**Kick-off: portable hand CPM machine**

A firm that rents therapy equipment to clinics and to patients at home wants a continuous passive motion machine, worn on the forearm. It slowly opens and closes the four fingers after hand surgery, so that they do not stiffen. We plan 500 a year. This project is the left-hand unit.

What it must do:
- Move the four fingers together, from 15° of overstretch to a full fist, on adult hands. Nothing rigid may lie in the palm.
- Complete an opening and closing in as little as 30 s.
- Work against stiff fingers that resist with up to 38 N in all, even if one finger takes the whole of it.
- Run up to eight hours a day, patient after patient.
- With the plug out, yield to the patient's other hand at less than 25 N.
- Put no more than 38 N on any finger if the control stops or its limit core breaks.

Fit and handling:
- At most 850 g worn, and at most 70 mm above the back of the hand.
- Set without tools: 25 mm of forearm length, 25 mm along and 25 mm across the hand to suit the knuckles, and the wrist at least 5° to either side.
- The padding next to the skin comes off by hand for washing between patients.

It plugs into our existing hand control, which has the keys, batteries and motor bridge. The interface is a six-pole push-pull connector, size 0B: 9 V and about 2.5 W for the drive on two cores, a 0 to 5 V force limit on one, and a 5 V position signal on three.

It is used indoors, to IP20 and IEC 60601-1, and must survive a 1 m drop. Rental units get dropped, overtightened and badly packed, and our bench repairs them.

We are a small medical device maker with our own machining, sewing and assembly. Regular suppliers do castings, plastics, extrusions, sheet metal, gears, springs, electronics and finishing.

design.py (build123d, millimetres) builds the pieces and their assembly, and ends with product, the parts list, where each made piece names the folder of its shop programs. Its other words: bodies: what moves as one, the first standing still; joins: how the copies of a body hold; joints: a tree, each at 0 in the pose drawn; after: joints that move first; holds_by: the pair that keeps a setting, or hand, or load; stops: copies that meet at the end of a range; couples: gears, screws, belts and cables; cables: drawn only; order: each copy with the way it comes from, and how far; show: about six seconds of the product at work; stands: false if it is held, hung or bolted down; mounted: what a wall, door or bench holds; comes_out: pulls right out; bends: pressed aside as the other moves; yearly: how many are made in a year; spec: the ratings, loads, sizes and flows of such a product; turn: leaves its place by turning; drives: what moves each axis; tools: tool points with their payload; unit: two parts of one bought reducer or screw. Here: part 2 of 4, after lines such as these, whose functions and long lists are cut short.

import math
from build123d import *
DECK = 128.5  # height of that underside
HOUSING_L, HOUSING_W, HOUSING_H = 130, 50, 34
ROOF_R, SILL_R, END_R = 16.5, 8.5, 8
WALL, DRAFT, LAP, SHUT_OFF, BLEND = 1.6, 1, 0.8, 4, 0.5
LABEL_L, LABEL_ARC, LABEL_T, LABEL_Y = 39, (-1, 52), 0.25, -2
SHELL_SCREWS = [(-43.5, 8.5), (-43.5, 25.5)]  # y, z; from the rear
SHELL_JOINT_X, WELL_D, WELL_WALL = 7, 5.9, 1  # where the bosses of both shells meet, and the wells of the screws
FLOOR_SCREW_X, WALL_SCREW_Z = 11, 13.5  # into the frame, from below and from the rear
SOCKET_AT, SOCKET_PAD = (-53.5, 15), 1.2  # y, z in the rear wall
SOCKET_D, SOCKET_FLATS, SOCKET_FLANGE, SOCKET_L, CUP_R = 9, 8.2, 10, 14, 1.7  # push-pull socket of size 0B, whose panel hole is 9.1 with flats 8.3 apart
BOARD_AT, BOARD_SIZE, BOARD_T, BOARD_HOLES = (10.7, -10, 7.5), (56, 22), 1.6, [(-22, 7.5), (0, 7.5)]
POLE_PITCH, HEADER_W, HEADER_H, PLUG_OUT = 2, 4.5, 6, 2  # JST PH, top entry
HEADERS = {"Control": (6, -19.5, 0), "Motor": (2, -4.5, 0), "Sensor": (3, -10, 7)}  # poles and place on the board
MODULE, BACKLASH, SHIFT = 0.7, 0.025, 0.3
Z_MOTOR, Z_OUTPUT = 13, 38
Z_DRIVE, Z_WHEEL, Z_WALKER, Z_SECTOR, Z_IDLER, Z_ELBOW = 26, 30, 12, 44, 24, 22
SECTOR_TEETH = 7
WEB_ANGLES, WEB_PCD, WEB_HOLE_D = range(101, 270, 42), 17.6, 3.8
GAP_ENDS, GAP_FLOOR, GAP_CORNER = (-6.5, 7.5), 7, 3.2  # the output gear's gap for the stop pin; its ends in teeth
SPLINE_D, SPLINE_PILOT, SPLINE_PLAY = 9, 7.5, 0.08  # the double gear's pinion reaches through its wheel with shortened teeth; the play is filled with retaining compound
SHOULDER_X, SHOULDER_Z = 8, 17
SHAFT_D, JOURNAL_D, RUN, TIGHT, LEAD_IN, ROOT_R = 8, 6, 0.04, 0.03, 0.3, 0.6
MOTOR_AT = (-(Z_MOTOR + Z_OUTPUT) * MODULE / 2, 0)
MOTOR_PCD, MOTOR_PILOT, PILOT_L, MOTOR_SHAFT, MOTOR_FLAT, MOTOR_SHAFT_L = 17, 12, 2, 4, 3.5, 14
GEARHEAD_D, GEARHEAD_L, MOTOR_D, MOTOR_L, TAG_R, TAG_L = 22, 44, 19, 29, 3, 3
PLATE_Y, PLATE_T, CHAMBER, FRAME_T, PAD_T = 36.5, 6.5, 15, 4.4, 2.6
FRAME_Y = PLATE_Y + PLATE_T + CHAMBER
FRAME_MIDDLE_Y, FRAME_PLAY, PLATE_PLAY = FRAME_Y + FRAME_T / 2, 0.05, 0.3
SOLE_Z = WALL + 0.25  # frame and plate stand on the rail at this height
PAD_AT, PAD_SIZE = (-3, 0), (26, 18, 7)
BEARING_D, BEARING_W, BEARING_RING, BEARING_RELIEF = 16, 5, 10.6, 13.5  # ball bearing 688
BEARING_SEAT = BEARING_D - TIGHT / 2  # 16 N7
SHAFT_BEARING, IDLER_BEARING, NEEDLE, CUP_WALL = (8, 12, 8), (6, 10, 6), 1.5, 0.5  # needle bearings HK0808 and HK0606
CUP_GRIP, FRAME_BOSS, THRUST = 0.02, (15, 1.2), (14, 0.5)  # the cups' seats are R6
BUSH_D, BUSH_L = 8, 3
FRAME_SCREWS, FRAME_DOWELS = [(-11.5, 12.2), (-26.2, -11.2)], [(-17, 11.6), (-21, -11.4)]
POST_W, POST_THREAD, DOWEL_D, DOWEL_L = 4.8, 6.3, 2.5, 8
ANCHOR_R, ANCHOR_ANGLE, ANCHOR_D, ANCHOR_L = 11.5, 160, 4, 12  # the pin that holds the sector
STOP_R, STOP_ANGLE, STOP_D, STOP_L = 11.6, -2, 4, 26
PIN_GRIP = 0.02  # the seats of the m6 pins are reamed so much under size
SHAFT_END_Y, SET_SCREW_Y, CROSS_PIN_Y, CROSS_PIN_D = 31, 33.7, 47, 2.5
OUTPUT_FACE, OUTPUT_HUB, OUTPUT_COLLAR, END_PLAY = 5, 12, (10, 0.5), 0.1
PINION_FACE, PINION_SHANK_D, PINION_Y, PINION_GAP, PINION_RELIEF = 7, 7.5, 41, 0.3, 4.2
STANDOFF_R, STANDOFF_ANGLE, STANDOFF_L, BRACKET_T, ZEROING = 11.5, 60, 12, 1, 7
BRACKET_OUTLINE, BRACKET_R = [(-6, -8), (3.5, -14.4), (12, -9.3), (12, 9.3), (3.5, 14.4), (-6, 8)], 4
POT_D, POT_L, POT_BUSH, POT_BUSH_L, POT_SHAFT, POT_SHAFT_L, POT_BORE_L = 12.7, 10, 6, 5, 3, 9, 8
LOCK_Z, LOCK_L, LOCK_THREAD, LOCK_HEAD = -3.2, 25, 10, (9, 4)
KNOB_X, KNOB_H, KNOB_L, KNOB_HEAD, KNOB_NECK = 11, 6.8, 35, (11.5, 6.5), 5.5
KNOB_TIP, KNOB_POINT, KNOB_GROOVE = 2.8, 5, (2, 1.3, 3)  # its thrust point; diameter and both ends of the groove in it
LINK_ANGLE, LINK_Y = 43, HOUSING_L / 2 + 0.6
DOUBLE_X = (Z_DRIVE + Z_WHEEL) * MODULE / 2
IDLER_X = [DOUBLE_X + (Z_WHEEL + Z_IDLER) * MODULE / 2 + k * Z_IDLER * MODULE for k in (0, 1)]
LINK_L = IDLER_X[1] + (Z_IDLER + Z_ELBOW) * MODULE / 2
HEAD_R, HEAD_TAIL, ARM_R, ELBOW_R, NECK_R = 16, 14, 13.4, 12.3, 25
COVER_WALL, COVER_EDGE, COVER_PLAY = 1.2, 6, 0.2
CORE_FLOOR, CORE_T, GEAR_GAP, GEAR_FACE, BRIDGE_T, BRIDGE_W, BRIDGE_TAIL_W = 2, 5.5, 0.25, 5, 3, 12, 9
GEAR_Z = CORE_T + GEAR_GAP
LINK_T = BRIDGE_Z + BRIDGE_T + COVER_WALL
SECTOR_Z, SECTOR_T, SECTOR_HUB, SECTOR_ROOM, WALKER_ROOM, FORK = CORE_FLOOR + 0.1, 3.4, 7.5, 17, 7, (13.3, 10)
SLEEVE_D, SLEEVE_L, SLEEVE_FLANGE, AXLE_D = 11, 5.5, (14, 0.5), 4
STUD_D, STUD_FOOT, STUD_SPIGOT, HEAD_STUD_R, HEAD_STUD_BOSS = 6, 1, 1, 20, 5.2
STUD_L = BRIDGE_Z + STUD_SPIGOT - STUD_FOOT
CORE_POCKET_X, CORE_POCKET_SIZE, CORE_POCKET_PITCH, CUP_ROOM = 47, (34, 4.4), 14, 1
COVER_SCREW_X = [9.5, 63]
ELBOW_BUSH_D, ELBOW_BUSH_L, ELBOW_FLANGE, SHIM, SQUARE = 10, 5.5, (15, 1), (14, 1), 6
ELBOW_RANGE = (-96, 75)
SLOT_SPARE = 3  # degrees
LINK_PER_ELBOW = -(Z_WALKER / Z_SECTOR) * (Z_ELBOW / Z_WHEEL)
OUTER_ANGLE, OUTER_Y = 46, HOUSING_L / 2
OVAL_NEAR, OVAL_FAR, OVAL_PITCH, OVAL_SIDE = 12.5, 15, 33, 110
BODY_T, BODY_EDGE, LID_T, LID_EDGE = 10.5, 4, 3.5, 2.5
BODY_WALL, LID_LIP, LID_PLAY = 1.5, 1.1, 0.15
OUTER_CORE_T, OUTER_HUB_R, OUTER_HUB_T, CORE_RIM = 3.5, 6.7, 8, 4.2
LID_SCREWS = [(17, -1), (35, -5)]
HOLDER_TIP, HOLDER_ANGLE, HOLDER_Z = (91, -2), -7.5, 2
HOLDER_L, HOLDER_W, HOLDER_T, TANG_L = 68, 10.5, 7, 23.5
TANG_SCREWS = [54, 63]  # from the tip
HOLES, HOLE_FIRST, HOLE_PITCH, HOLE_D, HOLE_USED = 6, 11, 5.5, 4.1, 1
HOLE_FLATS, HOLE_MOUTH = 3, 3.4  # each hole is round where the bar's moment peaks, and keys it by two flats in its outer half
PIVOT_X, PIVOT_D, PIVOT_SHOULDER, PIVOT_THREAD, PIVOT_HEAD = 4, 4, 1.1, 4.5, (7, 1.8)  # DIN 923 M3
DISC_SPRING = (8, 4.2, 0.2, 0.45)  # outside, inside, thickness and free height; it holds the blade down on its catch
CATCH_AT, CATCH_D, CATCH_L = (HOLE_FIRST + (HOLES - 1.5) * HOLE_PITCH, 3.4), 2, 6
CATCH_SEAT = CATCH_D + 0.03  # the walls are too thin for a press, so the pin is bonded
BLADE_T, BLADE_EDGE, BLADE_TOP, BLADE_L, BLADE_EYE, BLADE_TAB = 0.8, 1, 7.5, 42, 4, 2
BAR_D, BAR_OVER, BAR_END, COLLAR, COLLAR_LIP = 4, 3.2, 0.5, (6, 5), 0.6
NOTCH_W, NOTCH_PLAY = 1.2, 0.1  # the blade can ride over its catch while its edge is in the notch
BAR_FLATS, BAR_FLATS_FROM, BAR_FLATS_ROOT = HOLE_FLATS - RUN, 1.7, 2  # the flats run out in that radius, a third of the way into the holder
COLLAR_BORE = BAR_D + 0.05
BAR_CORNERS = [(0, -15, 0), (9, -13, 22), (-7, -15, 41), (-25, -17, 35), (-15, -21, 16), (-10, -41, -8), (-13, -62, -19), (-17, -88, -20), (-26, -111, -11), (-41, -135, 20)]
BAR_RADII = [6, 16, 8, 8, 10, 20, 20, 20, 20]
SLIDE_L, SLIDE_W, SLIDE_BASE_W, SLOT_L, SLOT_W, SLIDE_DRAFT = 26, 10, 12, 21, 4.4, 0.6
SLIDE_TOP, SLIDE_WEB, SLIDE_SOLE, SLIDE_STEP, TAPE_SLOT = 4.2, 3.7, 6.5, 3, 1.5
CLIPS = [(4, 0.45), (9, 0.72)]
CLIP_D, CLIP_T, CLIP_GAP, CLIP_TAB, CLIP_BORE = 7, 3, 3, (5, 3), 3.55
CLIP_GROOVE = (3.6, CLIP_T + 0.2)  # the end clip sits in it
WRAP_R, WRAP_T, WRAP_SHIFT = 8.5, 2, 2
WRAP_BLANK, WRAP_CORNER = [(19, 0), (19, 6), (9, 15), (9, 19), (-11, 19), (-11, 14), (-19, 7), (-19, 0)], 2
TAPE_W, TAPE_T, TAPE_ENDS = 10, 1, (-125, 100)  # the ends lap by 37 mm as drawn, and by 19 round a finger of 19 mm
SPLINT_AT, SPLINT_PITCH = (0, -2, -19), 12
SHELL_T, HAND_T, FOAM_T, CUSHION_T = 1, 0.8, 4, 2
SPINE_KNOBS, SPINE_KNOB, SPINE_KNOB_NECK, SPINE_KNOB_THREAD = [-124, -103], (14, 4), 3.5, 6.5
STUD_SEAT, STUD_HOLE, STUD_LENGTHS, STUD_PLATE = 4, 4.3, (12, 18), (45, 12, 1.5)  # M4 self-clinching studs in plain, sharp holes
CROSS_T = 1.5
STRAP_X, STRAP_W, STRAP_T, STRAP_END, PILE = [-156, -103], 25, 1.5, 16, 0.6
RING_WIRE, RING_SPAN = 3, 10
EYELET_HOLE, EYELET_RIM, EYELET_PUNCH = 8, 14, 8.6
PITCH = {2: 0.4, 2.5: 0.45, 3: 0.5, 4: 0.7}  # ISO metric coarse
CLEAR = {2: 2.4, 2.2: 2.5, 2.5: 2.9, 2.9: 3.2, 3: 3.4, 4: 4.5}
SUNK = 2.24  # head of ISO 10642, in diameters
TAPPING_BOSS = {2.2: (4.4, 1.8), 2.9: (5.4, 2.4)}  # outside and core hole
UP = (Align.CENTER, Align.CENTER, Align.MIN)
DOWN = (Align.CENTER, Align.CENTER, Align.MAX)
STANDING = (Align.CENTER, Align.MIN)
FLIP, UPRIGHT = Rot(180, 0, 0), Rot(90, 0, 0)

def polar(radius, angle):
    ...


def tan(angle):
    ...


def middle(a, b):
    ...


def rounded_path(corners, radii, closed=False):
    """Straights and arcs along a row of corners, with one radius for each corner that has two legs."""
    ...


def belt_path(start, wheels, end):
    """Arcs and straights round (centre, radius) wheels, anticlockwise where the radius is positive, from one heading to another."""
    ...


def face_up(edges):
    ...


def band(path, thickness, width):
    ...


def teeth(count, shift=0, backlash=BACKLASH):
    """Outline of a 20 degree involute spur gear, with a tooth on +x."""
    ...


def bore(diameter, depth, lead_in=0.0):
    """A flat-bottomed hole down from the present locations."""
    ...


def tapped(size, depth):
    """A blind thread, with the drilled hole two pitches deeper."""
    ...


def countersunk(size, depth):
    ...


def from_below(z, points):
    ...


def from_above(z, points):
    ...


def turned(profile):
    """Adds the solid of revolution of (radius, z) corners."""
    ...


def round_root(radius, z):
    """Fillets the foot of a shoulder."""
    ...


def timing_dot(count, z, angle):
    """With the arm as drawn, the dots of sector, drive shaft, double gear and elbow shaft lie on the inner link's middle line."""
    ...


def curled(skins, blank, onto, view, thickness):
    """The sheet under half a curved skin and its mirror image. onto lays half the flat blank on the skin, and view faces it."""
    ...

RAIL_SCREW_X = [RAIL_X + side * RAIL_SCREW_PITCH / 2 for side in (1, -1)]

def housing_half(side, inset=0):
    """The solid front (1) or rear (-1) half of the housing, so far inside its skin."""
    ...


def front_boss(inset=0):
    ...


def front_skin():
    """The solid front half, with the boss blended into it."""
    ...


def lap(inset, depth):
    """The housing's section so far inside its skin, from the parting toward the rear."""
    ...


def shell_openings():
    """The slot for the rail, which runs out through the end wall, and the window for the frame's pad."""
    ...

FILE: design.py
def post(diameter, height, taper=0.6):
    """A drafted boss from the present locations, which has that diameter at its free end there."""
    Cone(diameter / 2, diameter / 2 + height * tan(taper), height, align=UP)


def cored(diameter, depth):
    Cone(diameter / 2 - depth * tan(0.6), diameter / 2, depth, align=DOWN, mode=Mode.SUBTRACT)


def facing(side, x, points):
    return Locations(*(Plane((x, y, z), z_dir=(side, 0, 0)) for y, z in points))


SOCKET_SEAT = -HOUSING_W / 2 + WALL + SOCKET_PAD
FLOOR_SCREW = Plane((FLOOR_SCREW_X, FRAME_MIDDLE_Y, FLOOR_SCREW_X * tan(DRAFT)), z_dir=(0, 0, -1))
WALL_SCREW = Plane((-HOUSING_W / 2, FRAME_MIDDLE_Y, WALL_SCREW_Z), z_dir=(-1, 0, 0))


def front_moulding():
    with BuildPart() as bosses:
        with facing(1, SHELL_JOINT_X, SHELL_SCREWS):
            post(TAPPING_BOSS[2.9][0], HOUSING_W / 2)
        add(housing_half(1, WALL / 2), mode=Mode.INTERSECT)
    with BuildPart() as shell:
        add(front_skin())
        add(lap(WALL / 2 + 0.05, LAP))
        add(housing_half(1, WALL), mode=Mode.SUBTRACT)
        add(lap(WALL, LAP), mode=Mode.SUBTRACT)
        add(front_boss(WALL), mode=Mode.SUBTRACT)
        add(shell_openings(), mode=Mode.SUBTRACT)
        add(bosses.part)
        fillet(shell.edges(Select.NEW), BLEND)
        with facing(-1, SHELL_JOINT_X, SHELL_SCREWS):
            cored(TAPPING_BOSS[2.9][1], 12.5)
    return shell.part


def make_front_shell():
    with BuildPart() as shell:
        add(front_moulding())
        with Locations(FLOOR_SCREW.offset(0.5)):
            bore(CLEAR[2.5], WALL + 1)
    return shell.part


def socket_section(play=0.0):
    """The flats keep the socket from turning."""
    with BuildSketch() as section:
        Circle((SOCKET_D + play) / 2)
        Rectangle(SOCKET_FLATS + play, 2 * SOCKET_D, mode=Mode.INTERSECT)
    return section.sketch


def rear_wells():
    """The holes of the rear shell that open to the outside."""
    with BuildPart() as wells:
        with facing(-1, SHELL_JOINT_X - WALL, SHELL_SCREWS):
            post(WELL_D, HOUSING_W / 2 + SHELL_JOINT_X)
        with facing(-1, SHELL_JOINT_X, SHELL_SCREWS):
            Cylinder(CLEAR[2.9] / 2, WALL, align=UP)
        with Locations(WALL_SCREW.offset(-WALL)):
            post(CLEAR[2.5], WALL + 1)
        extrude(Pos(SOCKET_SEAT - 2 * WALL, *SOCKET_AT) * Rot(0, 90, 0) * socket_section(0.1 + 4 * WALL * tan(0.6)), amount=2 * WALL, taper=0.6)
    return wells.part


def make_rear_shell():
    with BuildPart() as bosses:
        with facing(-1, SHELL_JOINT_X, SHELL_SCREWS):
            post(WELL_D + 2 * WELL_WALL, HOUSING_W / 2 + SHELL_JOINT_X)
        with facing(-1, SOCKET_SEAT, [SOCKET_AT]):
            post(SOCKET_D + 2.4, WALL + SOCKET_PAD, 5)
        add(housing_half(-1, WALL / 2) + housing_half(1, WALL / 2), mode=Mode.INTERSECT)
    with BuildPart() as shell:
        add(housing_half(-1))
        add(housing_half(-1, WALL), mode=Mode.SUBTRACT)
        add(lap(WALL / 2 - 0.05, LAP + 0.1), mode=Mode.SUBTRACT)
        add(shell_openings(), mode=Mode.SUBTRACT)
        add(bosses.part)
        fillet(shell.edges(Select.NEW), BLEND)
        add(rear_wells(), mode=Mode.SUBTRACT)
    return shell.part


ROOF_CENTRE = (HOUSING_W / 2 - ROOF_R, HOUSING_H - HOUSING_W / 2 * tan(DRAFT) - ROOF_R * tan(45 - DRAFT / 2))


def label_path():
    return belt_path(90 + LABEL_ARC[0], [((0, 0), ROOF_R + LABEL_T / 2)], 90 + LABEL_ARC[1])


def make_label():
    return band(label_path(), LABEL_T, LABEL_L)


def make_filter_board():
    with BuildPart() as board:
        with BuildSketch():
            RectangleRounded(*BOARD_SIZE, 1)
            with Locations(*BOARD_HOLES):
                Circle(2.7 / 2, mode=Mode.SUBTRACT)
        extrude(amount=BOARD_T)
    return board.part


# ======== Gearbox. Frame and plate have their origin on the shoulder axis, y up and z toward the motor

MOTOR_SCREWS = [(MOTOR_AT[0] + x, y) for x, y in (polar(MOTOR_PCD / 2, 45 + 90 * k) for k in range(4))]
STANDOFFS = [polar(STANDOFF_R, side * STANDOFF_ANGLE) for side in (1, -1)]
EDGE_THREAD, JOURNAL = 5.1, (JOURNAL_D - RUN) / 2
SOLE, FRAME_REAR = SOLE_Z - SHOULDER_Z, WALL + FRAME_PLAY - HOUSING_W / 2 - SHOULDER_X
# Mouth, outward direction and depth of the threads in the edges of plate and frame
PLATE_THREADS = [((x - SHOULDER_X, SOLE, PLATE_T / 2), (0, -1, 0), EDGE_THREAD) for x in RAIL_SCREW_X]
FRAME_THREADS = [*(((x - SHOULDER_X, SOLE, -FRAME_T / 2), (0, -1, 0), EDGE_THREAD) for x in RAIL_SCREW_X),
                 ((FLOOR_SCREW_X - SHOULDER_X, SOLE, -FRAME_T / 2), (0, -1, 0), EDGE_THREAD), ((FRAME_REAR, WALL_SCREW_Z - SHOULDER_Z, -FRAME_T / 2), (-1, 0, 0), EDGE_THREAD)]


def plate_outline(play):
    """The housing's inside, with that play at its walls."""
    half, top = HOUSING_W / 2 - WALL - play, HOUSING_H - WALL - 0.5 - SHOULDER_Z
    corners = [(half - SHOULDER_X, SOLE), (half - SHOULDER_X, top), (-half - SHOULDER_X, top), (-half - SHOULDER_X, SOLE)]
    roof, sill = ROOF_R - WALL - 0.2, SILL_R - 0.5
    return face_up(rounded_path(corners, [sill, roof, roof, sill], closed=True))


def edge_threads(threads):
    for mouth, outward, depth in threads:
        with Locations(Plane(mouth, z_dir=outward)):
            tapped(2.5, depth)


def make_frame():
    with BuildPart() as frame:
        extrude(plate_outline(FRAME_PLAY), amount=-FRAME_T)
        with BuildSketch(Plane.XY.offset(-FRAME_T)):
            with Locations(PAD_AT):
                RectangleRounded(*PAD_SIZE)
        extrude(amount=-PAD_T)
        with BuildSketch():  # two posts carry the bearing plate
            for screw, dowel in zip(FRAME_SCREWS, FRAME_DOWELS):
                SlotCenterPoint(middle(screw, dowel), screw, POST_W)
        extrude(amount=CHAMBER)
        Cylinder(FRAME_BOSS[0] / 2, FRAME_BOSS[1], align=UP)
        with Locations((0, 0, FRAME_BOSS[1])):
            bore(SHAFT_BEARING[1] - CUP_GRIP, FRAME_BOSS[1] + FRAME_T + PAD_T, LEAD_IN)
        with Locations(MOTOR_AT):
            bore(BUSH_D, BUSH_L + 0.3, LEAD_IN)
        with from_above(CHAMBER, FRAME_DOWELS):
            bore(DOWEL_D - PIN_GRIP, DOWEL_L / 2 + 1)
        with Locations(polar(STOP_R, STOP_ANGLE)):
            bore(STOP_D - PIN_GRIP, FRAME_T + PAD_T, LEAD_IN)
        with from_above(CHAMBER, FRAME_SCREWS):
            tapped(2.5, POST_THREAD)
        with from_below(-FRAME_T - PAD_T, [polar(ANCHOR_R, ANCHOR_ANGLE)]):
            bore(ANCHOR_D - PIN_GRIP, FRAME_T + PAD_T, LEAD_IN)
        edge_threads(FRAME_THREADS)
    return frame.part


def make_bearing_plate():
    with BuildPart() as plate:
        extrude(plate_outline(PLATE_PLAY), amount=PLATE_T)
        with from_below(0, [(0, 0)]):
            bore(BEARING_SEAT, BEARING_W, LEAD_IN)
            bore(BEARING_RELIEF, PLATE_T)
        with from_below(0, [MOTOR_AT]):
            bore(MOTOR_PILOT + 0.02, PLATE_T)
        with from_below(0, MOTOR_SCREWS):
            bore(CLEAR[2], PLATE_T)
        with from_below(0, FRAME_SCREWS):
            bore(CLEAR[2.5], PLATE_T)
        with from_below(0, STANDOFFS):
            bore(2.5, PLATE_T)
        with from_below(0, FRAME_DOWELS):
            bore(DOWEL_D + 0.02, PLATE_T, LEAD_IN)
        with from_above(PLATE_T, [polar(STOP_R, STOP_ANGLE)]):
            bore(STOP_D + 0.05, PLATE_T, LEAD_IN)
        edge_threads(PLATE_THREADS)
    return plate.part


def journal_end(z):
    """Corners of a journal that stands on a shoulder at z, up to the axis."""
    return [(JOURNAL, z), (JOURNAL, z + BUSH_L - LEAD_IN), (JOURNAL - LEAD_IN, z + BUSH_L), (0, z + BUSH_L)]


PINION_TOP, PINION_SEAT = FRAME_Y - PINION_GAP - PINION_Y, PLATE_Y + MOTOR_SHAFT_L + 0.5 - PINION_Y
PINION_SHANK, D_PLAY = PINION_TOP - PINION_FACE, 0.02  # the play is filled with retaining compound


def d_section(play=0.0):
    """The gearhead's shaft, with its flat toward +x."""
    with BuildSketch() as section:
        Circle(MOTOR_SHAFT / 2 + play)
        with Locations((MOTOR_FLAT + play, 0)):
            Rectangle(MOTOR_SHAFT, 2 * MOTOR_SHAFT, mode=Mode.SUBTRACT)
    return section.sketch


def make_motor_pinion():
    with BuildPart() as pinion:
        extrude(teeth(Z_MOTOR, SHIFT).moved(Pos(0, 0, PINION_SHANK)), amount=PINION_FACE)
        turned([(0, 0), (PINION_SHANK_D / 2, 0), (PINION_SHANK_D / 2, PINION_TOP), *journal_end(PINION_TOP)])
        extrude(d_section(D_PLAY), amount=PINION_SEAT, mode=Mode.SUBTRACT)
        with from_below(0, [(0, 0)]):
            bore(2 * MOTOR_FLAT - MOTOR_SHAFT, PINION_SEAT, 2 * LEAD_IN + MOTOR_SHAFT - MOTOR_FLAT)
        with Locations((0, 0, PINION_TOP + BUSH_L)):
            bore(PINION_RELIEF, PINION_TOP + BUSH_L - PINION_SEAT)
    return pinion.part


OUTPUT_Y, OUTPUT_L = FRAME_Y - CHAMBER + END_PLAY / 2, CHAMBER - FRAME_BOSS[1] - THRUST[1] - END_PLAY
OUTPUT_TEETH_Z, OUTPUT_BORE = OUTPUT_L - OUTPUT_FACE, SHAFT_D + 0.02


def stop_gap():
    """The stretch of the output gear that never meshes. The stop pin stands in it, and its ends are the hard stops, 1 degree beyond the stroke."""
    first, last = (end * 360 / Z_OUTPUT for end in GAP_ENDS)
    with BuildSketch() as gap:
        Polygon((0, 0), *(polar(Z_OUTPUT, angle) for angle in (first, 0, last)), align=None)
        Circle(GAP_FLOOR, mode=Mode.SUBTRACT)
        fillet([v for v in gap.vertices() if math.hypot(v.X, v.Y) < 2 * GAP_FLOOR and abs(v.Y) > 1], GAP_CORNER)
    return gap.sketch


def make_output_gear():
    collar, step, hub = OUTPUT_COLLAR[0] / 2, OUTPUT_COLLAR[1], OUTPUT_HUB / 2
    with BuildPart() as gear:
        extrude(teeth(Z_OUTPUT, -SHIFT).moved(Pos(0, 0, OUTPUT_TEETH_Z)), amount=OUTPUT_FACE)
        turned([(0, 0), (collar, 0), (collar, step), (hub, step), (hub, OUTPUT_L), (0, OUTPUT_L)])
        round_root(hub, OUTPUT_TEETH_Z)
        extrude(stop_gap(), amount=OUTPUT_L, mode=Mode.SUBTRACT)
        with Locations((0, 0, OUTPUT_L)):
            bore(OUTPUT_BORE, OUTPUT_L, LEAD_IN)
            with Locations(*(polar(WEB_PCD / 2, angle) for angle in WEB_ANGLES)):
                bore(WEB_HOLE_D, OUTPUT_FACE)
        with Locations(Plane((hub, 0, CROSS_PIN_Y - OUTPUT_Y), z_dir=(1, 0, 0))):
            bore(CROSS_PIN_D, OUTPUT_HUB, 2 * LEAD_IN)
    return gear.part


DRIVE_TEETH_Z = LINK_Y + GEAR_Z - SHAFT_END_Y


def make_drive_shaft():
    r, top = SHAFT_D / 2, DRIVE_TEETH_Z + GEAR_FACE
    with BuildPart() as shaft:
        extrude(teeth(Z_DRIVE).moved(Pos(0, 0, DRIVE_TEETH_Z)), amount=GEAR_FACE)
        turned([(0, 0), (r - 0.5, 0), (r, 0.5), (r, top), *journal_end(top)])
        round_root(r, DRIVE_TEETH_Z)
        with from_below(0, [(0, 0)]):
            bore(POT_SHAFT + 0.05, POT_BORE_L)
        with Locations(Plane((r, 0, CROSS_PIN_Y - SHAFT_END_Y), z_dir=(1, 0, 0))):
            bore(CROSS_PIN_D, SHAFT_D, 2 * LEAD_IN)
        with Locations(Plane((r, 0, SET_SCREW_Y - SHAFT_END_Y), z_dir=(1, 0, 0))):
            bore(2.5, r)
        timing_dot(Z_DRIVE, DRIVE_TEETH_Z + GEAR_FACE, LINK_ANGLE - SHAFT_PHASE)
    return shaft.part


def make_sensor_bracket():
    with BuildPart() as bracket:
        with BuildSketch():
            add(face_up(rounded_path(BRACKET_OUTLINE, [BRACKET_R] * len(BRACKET_OUTLINE), closed=True)))
            Circle(POT_BUSH / 2 + 0.1, mode=Mode.SUBTRACT)
            for side in (1, -1):  # slotted for zeroing
                SlotArc(Edge.make_circle(STANDOFF_R, start_angle=side * STANDOFF_ANGLE - ZEROING, end_angle=side * STANDOFF_ANGLE + ZEROING), CLEAR[2.5], mode=Mode.SUBTRACT)
        extrude(amount=BRACKET_T)
    return bracket.part


# ======== Inner link

HEAD_HEADING = 180 - LINK_ANGLE  # the head points back along the housing
ANCHOR_HEADING = 360 - ANCHOR_ANGLE - LINK_ANGLE
STUDS = [*((x, 0) for x in IDLER_X), polar(HEAD_STUD_R, HEAD_HEADING)]
STUD_MOUTHS = [CORE_T - CUP_ROOM, CORE_T - CUP_ROOM, CORE_T]
LINK_RANGE = sorted(angle * LINK_PER_ELBOW for angle in ELBOW_RANGE)


def link_outline(inset=0):
    """An oblong head over the end of the housing, and an arm that tapers to the elbow."""
    tail, lean = polar(HEAD_TAIL, HEAD_HEADING), math.degrees(math.asin((ARM_R - ELBOW_R) / (LINK_L - DOUBLE_X)))
    nose, root = polar(ELBOW_R - inset, 90 - lean), (ARM_R - inset) / math.cos(math.radians(lean)) + DOUBLE_X * tan(lean)
    with BuildSketch() as outline:
        SlotCenterPoint(middle((0, 0), tail), tail, 2 * (HEAD_R - inset))
        Polygon((0, -root), (LINK_L + nose[0], -nose[1]), (LINK_L + nose[0], nose[1]), (0, root), align=None)
        with Locations((LINK_L, 0)):
            Circle(ELBOW_R - inset)
        fillet([v for v in outline.vertices() if 2 < v.X < DOUBLE_X], NECK_R + inset)
    return outline.sketch.face()


def make_link_core():
    with BuildPart() as core:
        extrude(link_outline(COVER_WALL + COVER_PLAY), amount=CORE_T)
        with BuildSketch(Plane.XY.offset(CORE_FLOOR)):  # room for the sector and the small end of the double gear
            Circle(SECTOR_ROOM)
            with Locations((DOUBLE_X, 0)):
                Circle(WALKER_ROOM)
            with Locations((DOUBLE_X / 2, 0)):
                Rectangle(LINK_L, LINK_L, align=(Align.MAX, Align.CENTER))
            with Locations(STUDS[2]):
                Circle(HEAD_STUD_BOSS, mode=Mode.SUBTRACT)
            with Locations((CORE_POCKET_X, 0)), GridLocations(0, CORE_POCKET_PITCH, 1, 2):
                SlotOverall(*CORE_POCKET_SIZE)
        extrude(amount=CORE_T, mode=Mode.SUBTRACT)
        with BuildSketch(Plane.XY.offset(CORE_T)):  # the idlers' bearings reach into it
            with Locations((CORE_POCKET_X, 0)):
                RectangleRounded(CORE_POCKET_SIZE[0], CORE_POCKET_PITCH + CORE_POCKET_SIZE[1], CORE_POCKET_SIZE[1] / 2)
        extrude(amount=-CUP_ROOM, mode=Mode.SUBTRACT)
        with BuildSketch():  # the sector's pin passes through this slot and never meets its ends
            SlotArc(Edge.make_circle(ANCHOR_R, start_angle=ANCHOR_HEADING - LINK_RANGE[1] - SLOT_SPARE, end_angle=ANCHOR_HEADING - LINK_RANGE[0] + SLOT_SPARE), ANCHOR_D + 0.4)
        extrude(amount=CORE_FLOOR, mode=Mode.SUBTRACT)
        with from_below(0, [(0, 0)]):
            bore(SLEEVE_D, CORE_FLOOR, LEAD_IN)
        with from_below(0, [(LINK_L, 0)]):
            bore(ELBOW_BUSH_D, CORE_T, LEAD_IN)
        with Locations((DOUBLE_X, 0, CORE_FLOOR)):
            bore(AXLE_D - PIN_GRIP, CORE_FLOOR)
        for at, top in zip(STUDS, STUD_MOUTHS):
            with Locations((*at, top)):
                bore(STUD_D - TIGHT, top - STUD_FOOT, LEAD_IN)
    return core.part


def sleeve_profile():
    """Flange, the seat that is pressed into the core, and the journal on which the sector rides."""
    (flange, lip), seat, journal = SLEEVE_FLANGE, (SLEEVE_D + TIGHT) / 2, (SLEEVE_D - RUN) / 2
    top = SLEEVE_L - lip
    return [(flange / 2, -lip), (flange / 2, 0), (seat, 0), (seat, CORE_FLOOR - LEAD_IN), (journal, CORE_FLOOR), (journal, top - LEAD_IN), (journal - LEAD_IN, top)]


SLEEVE_BORE = SHAFT_D + RUN


def make_shoulder_bush():
    profile = sleeve_profile()
    with BuildPart() as bush:
        turned([(0, profile[0][1]), *profile, (0, profile[-1][1])])
        with Locations((0, 0, profile[-1][1])):
            bore(SLEEVE_BORE, SLEEVE_L, LEAD_IN)
    return bush.part


def sector_outline(rim):
    """Hub, fork and as much of the rim as carries teeth."""
    edge = SECTOR_TEETH * 180 / Z_SECTOR
    with BuildSketch() as shape:
        add(rim)
        Polygon((0, 0), polar(2 * SECTOR_ROOM, -edge), polar(2 * SECTOR_ROOM, edge), align=None, mode=Mode.INTERSECT)
        Circle(SECTOR_HUB)
        with Locations(Rot(0, 0, ANCHOR_HEADING)):
            Rectangle(*FORK, align=(Align.MIN, Align.CENTER))
        fillet([v for v in shape.vertices() if abs(math.hypot(v.X, v.Y) - SECTOR_HUB) < 0.01], 2.2)
        SlotCenterPoint(polar(FORK[0], ANCHOR_HEADING), polar(ANCHOR_R - 0.2, ANCHOR_HEADING), ANCHOR_D + RUN, mode=Mode.SUBTRACT)  # holds on its pin
    return shape.sketch


def make_stationary_sector():
    with BuildPart() as sector:
        extrude(sector_outline(teeth(Z_SECTOR, -SHIFT)), amount=SECTOR_T)
        with Locations((0, 0, SECTOR_T)):
            bore(SLEEVE_D, SECTOR_T, LEAD_IN)
        timing_dot(Z_SECTOR, SECTOR_T, 0)
    return sector.part


WALKER_FACE = GEAR_Z - SECTOR_Z


def make_double_gear_pinion():
    """Its teeth run through from end to end; turned down, they are the spline for the wheel."""
    spline, top = SPLINE_D / 2, WALKER_FACE + GEAR_FACE
    with BuildPart() as blank:
        turned([(0, 0), (WALKER_ROOM, 0), (WALKER_ROOM, WALKER_FACE), (spline, WALKER_FACE), (spline, top - LEAD_IN), (spline - LEAD_IN, top), (0, top)])
    with BuildPart() as pinion:
        extrude(teeth(Z_WALKER, SHIFT), amount=top)
        add(blank.part, mode=Mode.INTERSECT)
        with Locations((0, 0, top)):
            bore(AXLE_D + RUN, top)
    return pinion.part


def spur_wheel(count, hole):
    with BuildPart() as wheel:
        extrude(teeth(count), amount=GEAR_FACE)
        with Locations((0, 0, GEAR_FACE)):
            bore(hole, GEAR_FACE, LEAD_IN)
    return wheel.part


def spline_bore():
    """A groove for each tooth of the pinion; any of the twelve ways in gives the same double gear."""
    with BuildSketch() as grooves:
        add(teeth(Z_WALKER, SHIFT, BACKLASH - SPLINE_PLAY), rotation=WALKER_PHASE - WHEEL_PHASE)
        Circle((SPLINE_D + SPLINE_PLAY) / 2, mode=Mode.INTERSECT)
        Circle(SPLINE_PILOT / 2)
    return grooves.sketch


def make_double_gear_wheel():
    with BuildPart() as wheel:
        add(spur_wheel(Z_WHEEL, SPLINE_PILOT))
        extrude(spline_bore(), amount=GEAR_FACE, mode=Mode.SUBTRACT)
        timing_dot(Z_WHEEL, GEAR_FACE, -WHEEL_PHASE)
    return wheel.part


def make_idler():
    return spur_wheel(Z_IDLER, IDLER_BEARING[1] - CUP_GRIP)


STUD_THREAD = 4.8


def make_link_stud():
    """Hard and ground from end to end: the idlers' needles run on it."""
    with BuildPart() as stud:
        Cylinder(STUD_D / 2, STUD_L, align=UP)
        chamfer(stud.edges().filter_by(GeomType.CIRCLE), LEAD_IN)
        with Locations((0, 0, STUD_L)):
            tapped(2.5, STUD_THREAD)
    return stud.part


ELBOW_SHOULDER = OUTER_Y - BODY_WALL - LINK_Y  # in the inner link's z
ELBOW_END, ELBOW_THREAD = ELBOW_SHOULDER - OUTER_HUB_T + 0.3, 6.2


def make_elbow_shaft():
    r, top = (SHAFT_D - RUN) / 2, GEAR_Z + GEAR_FACE
    with BuildPart() as shaft:
        extrude(teeth(Z_ELBOW).moved(Pos(0, 0, GEAR_Z)), amount=GEAR_FACE)
        turned([(0, ELBOW_END), (r - 0.5, ELBOW_END), (r, ELBOW_END + 0.5), (r, top), *journal_end(top)])
        round_root(r, GEAR_Z)
        with BuildSketch(Plane.XY.offset(ELBOW_END)):
            Circle(SHAFT_D)
            Rectangle(SQUARE + TIGHT, SQUARE + TIGHT, mode=Mode.SUBTRACT)  # a press fit in the outer core
        extrude(amount=ELBOW_SHOULDER - ELBOW_END, mode=Mode.SUBTRACT)
        with Locations((0, 0, ELBOW_END)), PolarLocations((SQUARE + TIGHT) / 2, 4):
            Box(LEAD_IN * math.sqrt(2), SHAFT_D, LEAD_IN * math.sqrt(2), rotation=(0, 45, 0), mode=Mode.SUBTRACT)
        with from_below(ELBOW_END, [(0, 0)]):
            tapped(3, ELBOW_THREAD)
        timing_dot(Z_ELBOW, top, 180 - ELBOW_PHASE)
    return shaft.part


COVER_SCREWS = [(x, 0) for x in COVER_SCREW_X]

def make_bridge():
    with BuildPart() as bridge:
        with BuildSketch() as shape:
            SlotCenterPoint((LINK_L / 2, 0), (LINK_L, 0), BRIDGE_W)
            SlotCenterPoint(middle((0, 0), STUDS[2]), STUDS[2], BRIDGE_TAIL_W)
            fillet([v for v in shape.vertices() if v.X < -0.1 and math.hypot(v.X, v.Y) < BRIDGE_W], 3.2)
        extrude(amount=BRIDGE_T)
        with from_below(0, [(0, 0), (LINK_L, 0)]):
            bore(BUSH_D, BRIDGE_T, LEAD_IN)
        with from_below(0, [(DOUBLE_X, 0)]):
            bore(AXLE_D + 0.02, BRIDGE_T, LEAD_IN)
        with from_below(0, STUDS):
            bore(STUD_D + 0.02, STUD_SPIGOT)
        with from_above(BRIDGE_T, STUDS):
            countersunk(2.5, BRIDGE_T)
        with from_above(BRIDGE_T, COVER_SCREWS):
            bore(2.5, BRIDGE_T)
    return bridge.part


def pan(outline, height, edge):
    """A drafted solid on an outline, rounded at its top."""
    with BuildPart() as solid:
        extrude(outline, amount=height, taper=DRAFT)
        fillet(solid.faces().sort_by(Axis.Z)[-1].edges(), edge)
    return solid.part


def make_link_cover():
    with BuildPart() as cover:
        add(pan(link_outline(), LINK_T, COVER_EDGE))
        add(pan(link_outline(COVER_WALL), LINK_T - COVER_WALL, COVER_EDGE - COVER_WALL), mode=Mode.SUBTRACT)
        with from_above(LINK_T, COVER_SCREWS):
            bore(CLEAR[2.5], COVER_WALL)
    return cover.part


# ======== Outer link

HOLDER_PLACE = Pos(*HOLDER_TIP, HOLDER_Z) * Rot(0, 0, HOLDER_ANGLE)  # the holder runs from its tip toward -x
TANG_HOLES = [tuple((HOLDER_PLACE * Pos(-distance, 0)).position)[:2] for distance in TANG_SCREWS]
BAR_HOLES = [(-HOLE_FIRST - k * HOLE_PITCH, 0) for k in range(HOLES)]
TANG_Z, LID_BOSS = BODY_WALL + OUTER_CORE_T - HOLDER_Z, BODY_T - BODY_WALL - OUTER_CORE_T


def oval(inset=0):
    """Four tangent arcs; the small end is about the elbow."""
    near, far = OVAL_SIDE - OVAL_NEAR, OVAL_SIDE - OVAL_FAR
    x = (near**2 - far**2 + OVAL_PITCH**2) / (2 * OVAL_PITCH)
    centre = Vector(x, -math.sqrt(near**2 - x**2))
    a, b, c = (centre + (Vector(at, 0) - centre).normalized() * (OVAL_SIDE - inset) for at in (0, OVAL_PITCH / 2, OVAL_PITCH))
    flip = lambda p: Vector(p.X, -p.Y)
    arcs = [(flip(a), flip(b), flip(c)), (flip(c), (OVAL_PITCH + OVAL_FAR - inset, 0), c), (c, b, a), (a, (inset - OVAL_NEAR, 0), flip(a))]
    return face_up([Edge.make_three_point_arc(*arc) for arc in arcs])


def holder_gap():
    """Where the holder passes the outer body's wall."""
    with BuildPart() as gap:
        with BuildSketch(Plane(HOLDER_PLACE * Pos(TANG_L - HOLDER_L, 0, -0.2))):
            Rectangle(2 * HOLDER_W, HOLDER_W + 0.5)
        extrude(amount=BODY_T, taper=-SHUT_OFF)
    return gap.part


def make_outer_body():
    with BuildPart() as body:
        with Locations(Pos(0, 0, BODY_T) * FLIP):
            add(pan(oval(), BODY_T, BODY_EDGE))
            add(pan(oval(BODY_WALL), BODY_T - BODY_WALL, BODY_EDGE - BODY_WALL), mode=Mode.SUBTRACT)
        add(holder_gap(), mode=Mode.SUBTRACT)
        with Locations((0, 0, BODY_WALL)):
            bore(ELBOW_FLANGE[0] + 0.5, BODY_WALL)
        with from_above(BODY_WALL, LID_SCREWS):
            bore(CLEAR[2.2], BODY_WALL)
    return body.part


def make_green_cover():
    lip, inside = BODY_WALL + LID_PLAY, LID_T - BODY_WALL
    with BuildPart() as cover:
        add(pan(oval(), LID_T, LID_EDGE))
        extrude(oval(lip), amount=-LID_LIP)
        extrude(oval(lip + LID_LIP).moved(Pos(0, 0, -LID_LIP)), amount=LID_LIP + inside, taper=2 * DRAFT, mode=Mode.SUBTRACT)
        with from_above(-LID_BOSS, LID_SCREWS):
            post(TAPPING_BOSS[2.2][0], LID_BOSS + inside)
        fillet([e for e in cover.edges().filter_by(GeomType.CIRCLE) if e.is_closed and abs(e.center().Z - inside) < 1e-3], BLEND)
        with from_below(-LID_BOSS, LID_SCREWS):
            cored(TAPPING_BOSS[2.2][1], LID_BOSS + inside)
    return cover.part


def make_outer_core():
    hub = ((0, 0), OUTER_HUB_R + 1.3)
    wheels = [hub, *((at, CORE_RIM) for at in (LID_SCREWS[1], *TANG_HOLES)), hub]
    with BuildPart() as core:
        extrude(face_up(belt_path(270, wheels, 270)), amount=OUTER_CORE_T)
        Cylinder(OUTER_HUB_R, OUTER_HUB_T, align=UP)
        Box(SQUARE, SQUARE, OUTER_HUB_T, align=UP, mode=Mode.SUBTRACT)
        with from_below(0, TANG_HOLES):
            countersunk(3, OUTER_CORE_T)
        with from_below(0, LID_SCREWS):
            bore(CLEAR[2.2], OUTER_CORE_T)
    return core.part


def bar_seat():
    with BuildSketch() as seat:
        Circle(HOLE_D / 2)
        Rectangle(HOLE_FLATS, 2 * HOLE_D, mode=Mode.INTERSECT)
    return seat.sketch


def make_bar_holder():
    with BuildPart() as holder:
        with BuildSketch():
            RectangleRounded(HOLDER_L, HOLDER_W, 1.5, align=(Align.MAX, Align.CENTER))
        extrude(amount=HOLDER_T)
        with Locations((TANG_L - HOLDER_L + 1, 0, 0)):
            Box(2 * TANG_L, 2 * HOLDER_W, TANG_Z, align=(Align.MAX, Align.CENTER, Align.MIN), mode=Mode.SUBTRACT)
        with BuildSketch():
            with Locations(*BAR_HOLES):
                add(bar_seat())
        extrude(amount=HOLDER_T, mode=Mode.SUBTRACT)
        with from_above(HOLDER_T, BAR_HOLES):
            bore(HOLE_D, HOLE_MOUTH, LEAD_IN)
        with from_above(HOLDER_T - HOLE_MOUTH, BAR_HOLES):  # the drill's point leads the bar in between the flats
            Cone(0, HOLE_D / 2, HOLE_D / 2 / tan(59), align=DOWN, mode=Mode.SUBTRACT)
        with from_above(HOLDER_T, [(-distance, 0) for distance in (PIVOT_X, *TANG_SCREWS)]):
            bore(3, HOLDER_T)
        with Locations((-CATCH_AT[0], CATCH_AT[1], HOLDER_T)):
            bore(CATCH_SEAT, HOLDER_T)
    return holder.part


BLADE_HOLES = [((-PIVOT_X, 0), PIVOT_D + 0.2), ((-CATCH_AT[0], CATCH_AT[1]), CATCH_D + 0.05)]  # the second snaps over the catch pin's dome


def make_locking_blade():
    nose, heel, tab = BLADE_EYE - PIVOT_X, -BLADE_EYE - PIVOT_X, BLADE_TOP + BLADE_TAB
    corners = [(nose, -BLADE_EYE), (nose, BLADE_TOP), (7 - BLADE_L, BLADE_TOP), (4 - BLADE_L, tab), (-BLADE_L, tab), (-BLADE_L, BLADE_EDGE), (heel, BLADE_EDGE), (heel, -BLADE_EYE)]
    with BuildPart() as blade:
        with BuildSketch():
            add(face_up(rounded_path(corners, [3, 3, 3, 2, 1.5, 1, 0.4, 3], closed=True)))
            for at, diameter in BLADE_HOLES:
                with Locations(at):
                    Circle(diameter / 2, mode=Mode.SUBTRACT)
        extrude(amount=BLADE_T)
    return blade.part


# ======== Finger bar

BAR_POINTS = [(0, HOLDER_T + BLADE_T + BAR_OVER, 0), *BAR_CORNERS]
SEAT_PLACE = Rot(0, OUTER_ANGLE - HOLDER_ANGLE, 0)  # its x runs along the holder
NOTCH_PLACE = SEAT_PLACE * Pos(0, HOLDER_T - 0.05 + NOTCH_W / 2, BLADE_EDGE - NOTCH_PLAY)


def clip_plane(leg, share):
    point, along = on_bar(leg, share)
    return Plane(point, x_dir=along.cross(Vector(0, 1, 0.5)), z_dir=along)


def make_finger_bar():
    path = rounded_path(BAR_POINTS, BAR_RADII)
    with BuildPart() as bar:
        with BuildSketch(Plane(path[0] @ 0, z_dir=path[0] % 0)):
            Circle(BAR_D / 2)
        sweep(path=Wire(path))
        chamfer([face.edge() for face in bar.faces().filter_by(GeomType.PLANE)], BAR_END)
        with BuildSketch(Plane(SEAT_PLACE)):  # two flats key the bar in its holder
            with Locations((0, BAR_FLATS_FROM)), GridLocations(BAR_FLATS + 2 * BAR_D, 0, 2, 1):
                RectangleRounded(2 * BAR_D, 2 * BAR_POINTS[0][1], BAR_FLATS_ROOT, align=STANDING)
        extrude(amount=BAR_D, both=True, mode=Mode.SUBTRACT)
        with Locations(NOTCH_PLACE):
            Box(2 * BAR_D, NOTCH_W, BAR_D, align=UP, mode=Mode.SUBTRACT)  # the blade's edge lies in this notch and keeps the bar in
        with BuildSketch(clip_plane(*CLIPS[-1]).offset((CLIP_T - CLIP_GROOVE[1]) / 2)):
            Circle(BAR_D)
            Circle(CLIP_GROOVE[0] / 2, mode=Mode.SUBTRACT)
        extrude(amount=CLIP_GROOVE[1], mode=Mode.SUBTRACT)
    return bar.part


def make_bar_collar():
    hole = COLLAR_BORE / 2
    with BuildPart() as collar:
        turned([(hole, 0), (COLLAR[0] / 2, 0), (COLLAR[0] / 2, COLLAR[1] / 2), (hole + COLLAR_LIP, COLLAR[1]), (hole, COLLAR[1])])
    return collar.part


def on_bar(leg, share):
    """A point of that leg of the bar, and the leg's direction."""
    a, b = Vector(BAR_POINTS[leg]), Vector(BAR_POINTS[leg + 1])
    return a + (b - a) * share, (b - a).normalized()


def slide_plane(leg, share, shift, pointing):
    """x along the finger, y away from the nail."""
    point, along = on_bar(leg, share)
    finger = Vector(pointing).normalized()
    outward = finger.cross(along).normalized() * math.copysign(1, finger.cross(along).X)
    return Plane(point + finger * shift, x_dir=finger, z_dir=finger.cross(outward))


SLIDE_SIDE = Plane.XY.offset(-SLIDE_BASE_W / 2)


def slide_block(*sides):
    """The slide without its slots, narrowed above its sole on those sides."""
    with BuildPart() as block:
        with BuildSketch(SLIDE_SIDE):
            with Locations((0, -SLIDE_SOLE)):
                RectangleRounded(SLIDE_L, SLIDE_SOLE + SLIDE_TOP, 1, align=STANDING)
        extrude(amount=SLIDE_BASE_W, taper=SLIDE_DRAFT)
        with Locations(*((0, -SLIDE_STEP, side * SLIDE_W) for side in sides)):
            Box(2 * SLIDE_L, SLIDE_L, SLIDE_W, align=(Align.CENTER, Align.MIN, Align.CENTER), mode=Mode.SUBTRACT)
        fillet([e for e in block.edges().filter_by(Axis.X) if abs(e.center().Y + SLIDE_STEP) + abs(abs(e.center().Z) - SLIDE_W / 2) < 1e-3], BLEND)
    return block.part


def make_finger_slide():
    cored_out = (SLIDE_L - TAPE_W) / 4
    with BuildPart() as slide:
        add(slide_block(1, -1))
        with BuildSketch(SLIDE_SIDE):
            SlotOverall(SLOT_L + 0.2, SLOT_W + 0.2)
            with Locations((0, -SLIDE_WEB - TAPE_SLOT / 2)):
                RectangleRounded(TAPE_W + 1, TAPE_SLOT, 0.4)
                with GridLocations(SLIDE_L - 2 * cored_out + 0.6, 0, 2, 1):
                    RectangleRounded(cored_out, TAPE_SLOT, 0.4)
        extrude(amount=SLIDE_BASE_W, taper=SLIDE_DRAFT, mode=Mode.SUBTRACT)
    return slide.part


def make_bar_clip():
    with BuildPart() as clip:
        with BuildSketch():
            Circle(CLIP_D / 2)
            with Locations((-CLIP_D / 2, 0)):
                SlotOverall(*CLIP_TAB)
            Circle(CLIP_BORE / 2, mode=Mode.SUBTRACT)
            Polygon((0, -CLIP_GAP / 2 + 0.3), (CLIP_D, -CLIP_GAP), (CLIP_D, CLIP_GAP), (0, CLIP_GAP / 2 - 0.3), align=None, mode=Mode.SUBTRACT)
        extrude(amount=CLIP_T)
    return clip.part


def wrap_blank():
    return rounded_path(WRAP_BLANK, [WRAP_CORNER] * (len(WRAP_BLANK) - 2))


def make_finger_wrap():
    """About the finger's axis, x, with its crown on +z."""
    place = lambda x, roll, radius: Rot(roll, 0, 0) * Pos(x, 0, radius)
    skin = Face.revolve(Edge.make_line((-SLIDE_L, 0, WRAP_R), (SLIDE_L, 0, WRAP_R)), 170, Axis.X)
    onto = lambda x, girth: place(x, math.degrees(girth / (WRAP_R - WRAP_T / 2)), WRAP_R).position
    with BuildPart() as wrap:
        add(curled([skin], wrap_blank(), onto, Plane(place(0, 75, 2 * WRAP_R)), WRAP_T))
    return wrap.part


def tape_path():
    """The strap of a slide, seen along the finger: through the slide's sole and round the wrap, where its ends lap."""
    r, top, bend = WRAP_R + TAPE_T / 2, WRAP_R + SLIDE_SOLE - SLIDE_WEB - TAPE_SLOT / 2, 2 * TAPE_T
    x, outer = SLIDE_BASE_W / 2 + 0.2, r + TAPE_T + 0.05
    return belt_path(TAPE_ENDS[0], [((0, 0), r), ((x, top - bend), bend), ((-x, top - bend), bend), ((0, 0), outer)], TAPE_ENDS[1])


def make_slide_strap():
    return band(tape_path(), TAPE_T, TAPE_W)


# ======== Bought parts


def socket_recess(z, size, depth):
    extrude(Plane.XY.offset(z) * face_up(Wire.make_polygon([polar(size / math.sqrt(3), 60 * k) for k in range(6)]).edges()), amount=-depth, mode=Mode.SUBTRACT)


def cross_recess(z, size):
    with Locations((0, 0, z)):
        for turn in (0, 90):
            Box(size, size / 5, size / 2, rotation=(0, 0, turn), align=DOWN, mode=Mode.SUBTRACT)


def make_countersunk_screw(size=2.5, length=6):
    head = SUNK * size / 2
    with BuildPart() as screw:
        turned([(0, -length), (size / 2, -length), (size / 2, size / 2 - head), (head, 0), (0, 0)])
        socket_recess(0, 0.65 * size, 0.4 * size)
    return screw.part


def make_cap_screw(size=2, length=10, head=3.8):
    with BuildPart() as screw:
        Cylinder(size / 2, length, align=DOWN)
        Cylinder(head / 2, size, align=UP)
        socket_recess(size, 0.75 * size, size / 2)
    return screw.part


def make_pan_screw(size=2.5, length=4, head=(5, 2.1)):
    with BuildPart() as screw:
        turned([(0, -length), (size / 2, -length), (size / 2, 0), (head[0] / 2, 0), (head[0] / 2, head[1] / 2), (0.3 * head[0], head[1]), (0, head[1])])
        cross_recess(head[1], size)
    return screw.part


def make_button_screw(size=3, length=6, head=(5.7, 1.65)):
    with BuildPart() as screw:
        turned([(0, -length), (size / 2, -length), (size / 2, 0), (head[0] / 2, 0), (head[0] / 2, head[1] / 4), (0.4 * size, head[1]), (0, head[1])])
        socket_recess(head[1], size - 1, size / 3)
    return screw.part


def make_set_screw():
    with BuildPart() as screw:
        Cylinder(1.25, 3, align=DOWN)
        socket_recess(0, 1.3, 1.2)
    return screw.part


def make_pivot_screw():
    head, top = PIVOT_HEAD[0] / 2, PIVOT_SHOULDER + PIVOT_HEAD[1]
    with BuildPart() as screw:
        turned([(0, -PIVOT_THREAD), (1.5, -PIVOT_THREAD), (1.5, 0), (PIVOT_D / 2, 0), (PIVOT_D / 2, PIVOT_SHOULDER), (head, PIVOT_SHOULDER), (head, top - 0.4), (head - 0.4, top), (0, top)])
        with Locations((0, 0, top)):
            Box(2 * head, 0.8, 0.9, align=DOWN, mode=Mode.SUBTRACT)
    return screw.part


def make_disc_spring():
    """At its free height."""
    outside, inside, thickness, height = DISC_SPRING
    with BuildPart() as spring:
        turned([(outside / 2, 0), (outside / 2, thickness), (inside / 2, height), (inside / 2, height - thickness)])
    return spring.part


def make_pin(diameter=4, length=12):
    with BuildPart() as pin:
        Cylinder(diameter / 2, length, align=UP)
        chamfer(pin.edges().filter_by(GeomType.CIRCLE), diameter / 10)
    return pin.part


def make_clinch_stud(length=12):
    """As set: its head is flush with the sheet, z = 0."""
    with BuildPart() as stud:
        Cylinder(STUD_SEAT / 2, length, align=UP)
        chamfer(stud.edges().sort_by(Axis.Z)[-1], 0.45)
    return stud.part


CATCH_DOME = CATCH_D * (1 - math.cos(math.radians(30)))


def make_catch_pin():
    """Its ends are domed to a radius of one diameter."""
    with BuildPart() as pin:
        with BuildSketch(Plane.XZ):
            with BuildLine():
                RadiusArc((0, 0), (CATCH_D / 2, CATCH_DOME), -CATCH_D)
                Line((CATCH_D / 2, CATCH_DOME), (CATCH_D / 2, CATCH_L - CATCH_DOME))
                RadiusArc((CATCH_D / 2, CATCH_L - CATCH_DOME), (0, CATCH_L), -CATCH_D)
                Line((0, CATCH_L), (0, 0))
            make_face()
        revolve(axis=Axis.Z)
    return pin.part


def make_needle_cup(hole=8, outside=12, length=8):
    with BuildPart() as cup:
        Cylinder(outside / 2, length, align=UP)
        fillet(cup.edges().filter_by(GeomType.CIRCLE), 0.8 * CUP_WALL)
        with Locations((0, 0, length / 2)):
            Cylinder(outside / 2 - CUP_WALL, length - 2 * CUP_WALL, mode=Mode.SUBTRACT)
            Cylinder(hole / 2 + 0.2 * NEEDLE, length, mode=Mode.SUBTRACT)
    return cup.part


def make_needles(hole=8, length=8, count=15):
    """In their cage."""
    circle, room = (hole + NEEDLE) / 2, length - 2 * CUP_WALL
    with BuildPart() as needles:
        with Locations((0, 0, length / 2)):
            Cylinder(circle + 0.25 * NEEDLE, room - 0.2)
            Cylinder(circle - 0.2 * NEEDLE, room, mode=Mode.SUBTRACT)
            with PolarLocations(circle, count):
                Cylinder(NEEDLE / 2 - 0.01, room - 0.4 * NEEDLE - 0.6)
    return needles.part


def make_ring(hole=6, outside=8, length=3):
    """A washer, plain bush or bearing ring."""
    with BuildPart() as ring:
        Cylinder(outside / 2, length, align=UP)
        Cylinder(hole / 2, 4 * length, mode=Mode.SUBTRACT)
    return ring.part


def make_spring_pin(diameter=2.5, length=12):
    """Its slot faces -y."""
    wall, slot = diameter / 5, 0.3
    with BuildPart() as pin:
        Cylinder(diameter / 2, length, align=DOWN)
        chamfer(pin.edges().filter_by(GeomType.CIRCLE), wall, wall / 2)
        bore(diameter - 2 * wall, length)
        with Locations((0, -diameter / 2, 0)):
            Box(slot, diameter, length, align=DOWN, mode=Mode.SUBTRACT)
    return pin.part


def make_elbow_bush():
    """Rolled from strip, with its joint at -y; its flange stands on z = 0."""
    (flange, wall), lead_in, joint = ELBOW_FLANGE, 0.6, 0.18
    r, outside, end = SHAFT_D / 2, ELBOW_BUSH_D / 2, wall - ELBOW_BUSH_L
    with BuildPart() as bush:
        turned([(r, end), (outside - lead_in * tan(20), end), (outside, end + lead_in), (outside, 0), (flange / 2, 0), (flange / 2, wall), (r, wall)])
        fillet(bush.edges().filter_by(GeomType.CIRCLE).group_by(Axis.Z)[-1].sort_by(SortBy.RADIUS)[0], 0.9 * wall)
        with Locations((0, -flange / 2, 0)):
            Box(joint, flange, 3 * ELBOW_BUSH_L, mode=Mode.SUBTRACT)
    return bush.part


def make_hex_nut(hole=6, across=10, height=3.2):
    with BuildPart() as nut:
        with BuildSketch():
            RegularPolygon(across / 2, 6, major_radius=False)
            Circle(hole / 2, mode=Mode.SUBTRACT)
        extrude(amount=height)
    return nut.part


def make_standoff():
    with BuildPart() as standoff:
        with BuildSketch():
            RegularPolygon(2, 6, major_radius=False)
        extrude(amount=STANDOFF_L)
        Cylinder(1.25, 5, align=DOWN)
        with Locations((0, 0, STANDOFF_L)):
            bore(2.5, 6)
    return standoff.part


def make_strap_ring():
    corners = [(x * (STRAP_W + RING_WIRE + 2) / 2, y * RING_SPAN / 2) for x, y in ((1, 1), (-1, 1), (-1, -1), (1, -1))]
    path = rounded_path(corners, [2.2] * 4, closed=True)
    with BuildPart() as ring:
        with BuildSketch(Plane(path[0] @ 0, z_dir=path[0] % 0)):
            Circle(RING_WIRE / 2)
        sweep(path=Wire(path))
    return ring.part


def make_eyelet():
    hole, tube, rim, grip = EYELET_HOLE / 2, EYELET_PUNCH / 2 - 0.05, EYELET_RIM / 2, STRAP_T + SHELL_T + 0.35
    with BuildPart() as eyelet:
        turned([(hole, -grip - 0.6), (tube + 1.2, -grip - 0.6), (tube + 1.2, -grip), (tube, -grip), (tube, 0), (rim, 0), (rim - 0.4, 1.1), (rim - 1.1, 1.6), (hole + 1.1, 1.6), (hole + 0.4, 1.1), (hole, 0.2)])
    return eyelet.part


def knurled_head(diameter, height, z, flutes):
    with Locations((0, 0, z)):
        Cylinder(diameter / 2, height, align=UP)
    chamfer(edges().group_by(Axis.Z)[-1].filter_by(GeomType.CIRCLE), 0.8)
    with Locations((0, 0, z)), PolarLocations(diameter / 2 + 0.3, flutes):
        Cylinder(0.7, height, align=UP, mode=Mode.SUBTRACT)


def make_spine_knob():
    with BuildPart() as knob:
        Cylinder(4.5, SPINE_KNOB_NECK, align=UP)
        knurled_head(*SPINE_KNOB, SPINE_KNOB_NECK, 18)
        with from_below(0, [(0, 0)]):
            bore(4, SPINE_KNOB_THREAD)
    return knob.part


def make_side_knob():
    tip, (groove, first, last) = KNOB_TIP / 2, KNOB_GROOVE
    point = [(0, 0), (tip, 0), (tip, first), (groove / 2, first), (groove / 2, last), (tip, last), (tip, KNOB_POINT), (2, KNOB_POINT + PITCH[4])]
    with BuildPart() as knob:
        turned([*((r, z - KNOB_L) for r, z in point), (2, 0), (3.5, 0), (3.5, KNOB_NECK), (0, KNOB_NECK)])
        knurled_head(*KNOB_HEAD, KNOB_NECK, 14)
    return knob.part


def make_lock_screw():
    with BuildPart() as screw:
        turned([(0, -LOCK_L), (1.6, -LOCK_L), (2, 0.4 - LOCK_L), (2, 0), (0, 0)])
        knurled_head(*LOCK_HEAD, 0, 14)
    return screw.part


def make_gearmotor():
    """Its face lies on z = 0, its shaft points to +z."""
    rear = -GEARHEAD_L - MOTOR_L
    with BuildPart() as motor:
        turned([(0, rear), (MOTOR_D / 2, rear), (MOTOR_D / 2, -GEARHEAD_L), (GEARHEAD_D / 2, -GEARHEAD_L), (GEARHEAD_D / 2, 0), (MOTOR_PILOT / 2, 0), (MOTOR_PILOT / 2, PILOT_L), (0, PILOT_L)])
        with PolarLocations(MOTOR_PCD / 2, 4, 45):
            bore(2, 4.5)
        with Locations((0, 0, PILOT_L)):
            bore(MOTOR_SHAFT + RUN, 8)
        with Locations((0, 0, rear)), GridLocations(0, 2 * TAG_R, 1, 2):
            Box(1.5, 0.4, TAG_L, align=DOWN)
    return motor.part


def make_gearmotor_shaft():
    flat_from = PINION_Y - PLATE_Y - END_PLAY
    with BuildPart() as shaft:
        turned([(0, PILOT_L - 8), (MOTOR_SHAFT / 2, PILOT_L - 8), (MOTOR_SHAFT / 2, flat_from), (0, flat_from)])
        extrude(d_section(), amount=MOTOR_SHAFT_L)
        chamfer(shaft.faces().sort_by(Axis.Z)[-1].edges(), LEAD_IN)
    return shaft.part


POT_TAGS = [(0, k * TAG_R) for k in (-1, 0, 1)]


def make_potentiometer():
    with BuildPart() as pot:
        Cylinder(POT_D / 2, POT_L, align=DOWN)
        Cylinder(POT_BUSH / 2, POT_BUSH_L, align=UP)
        with Locations((0, 0, POT_BUSH_L)):
            bore(POT_SHAFT + RUN, POT_BUSH_L)
        with from_above(-POT_L, POT_TAGS):
            Cylinder(0.5, TAG_L, align=DOWN)
    return pot.part


def make_potentiometer_shaft():
    with BuildPart() as shaft:
        Cylinder(POT_SHAFT / 2, POT_BUSH_L + POT_SHAFT_L, align=UP)
    return shaft.part


CUPS = [polar(CUP_R, 60 * k) for k in range(6)]


def make_socket():
    """Its flange lies on the panel, z = 0."""
    with BuildPart() as socket:
        extrude(socket_section(), amount=-SOCKET_L)
        Cylinder(SOCKET_FLANGE / 2, 1.2, align=UP)
        with Locations((0, 0, 1.2)):
            bore(7, 9)
        with from_above(-SOCKET_L, CUPS):
            Cylinder(0.45, TAG_L, align=DOWN)
    return socket.part


def pole_width(poles):
    return (poles + 1) * POLE_PITCH


def plug_nose(poles, mode):
    """The part of a plug that is in its header, with the rib that keys it."""
    with Locations((0, 0, HEADER_H)):
        Box(pole_width(poles) - 1.2 + TIGHT * (mode == Mode.ADD), HEADER_W - 1.2, HEADER_H - 1.2, align=DOWN, mode=mode)
        Box(pole_width(poles) - 4, HEADER_W / 2, HEADER_H / 2, align=(Align.CENTER, Align.MAX, Align.MAX), mode=mode)


def make_header(poles=2):
    """Its mouth looks up."""
    with BuildPart() as header:
        Box(pole_width(poles), HEADER_W, HEADER_H, align=UP)
        plug_nose(poles, Mode.SUBTRACT)
    return header.part


def make_plug(poles=2):
    with BuildPart() as plug:
        with Locations((0, 0, HEADER_H)):
            Box(pole_width(poles) - 0.2, HEADER_W - 0.2, PLUG_OUT, align=UP)
        plug_nose(poles, Mode.ADD)
    return plug.part


# ======== Places

UNIT = Pos(0, 0, DECK)
SPLINT = UNIT * Pos(*SPLINT_AT) * Rot(0, SPLINT_PITCH, 0)
BASE = SPLINT * Pos(0, 0, CROSS_T)
MOUNT = UNIT * Pos(0, SPLINT_AT[1], 0)
SHOULDER = UNIT * Pos(SHOULDER_X, 0, SHOULDER_Z)
OUTWARD, INWARD, FORWARD, REARWARD = Rot(-90, 0, 0), Rot(90, 0, 0), Rot(0, 90, 0), Rot(0, -90, 0)
FRAME = SHOULDER * Pos(0, FRAME_Y, 0) * INWARD
PLATE = FRAME * Pos(0, 0, CHAMBER)
BRACKET = PLATE * Pos(0, 0, PLATE_T + STANDOFF_L)
POT = BRACKET * Pos(0, 0, BRACKET_T) * FLIP
MOTOR = SHOULDER * Pos(MOTOR_AT[0], PLATE_Y, MOTOR_AT[1]) * OUTWARD
SOCKET = UNIT * Pos(-HOUSING_W / 2, *SOCKET_AT) * REARWARD
BOARD = UNIT * Pos(*BOARD_AT) * Rot(0, 0, 90)
HEADER_PLACES = {name: BOARD * Pos(x, y, BOARD_T) for name, (_, x, y) in HEADERS.items()}
LINK = SHOULDER * Pos(0, LINK_Y, 0) * Rot(0, LINK_ANGLE, 0) * OUTWARD
ELBOW = LINK * Pos(LINK_L, 0, 0)
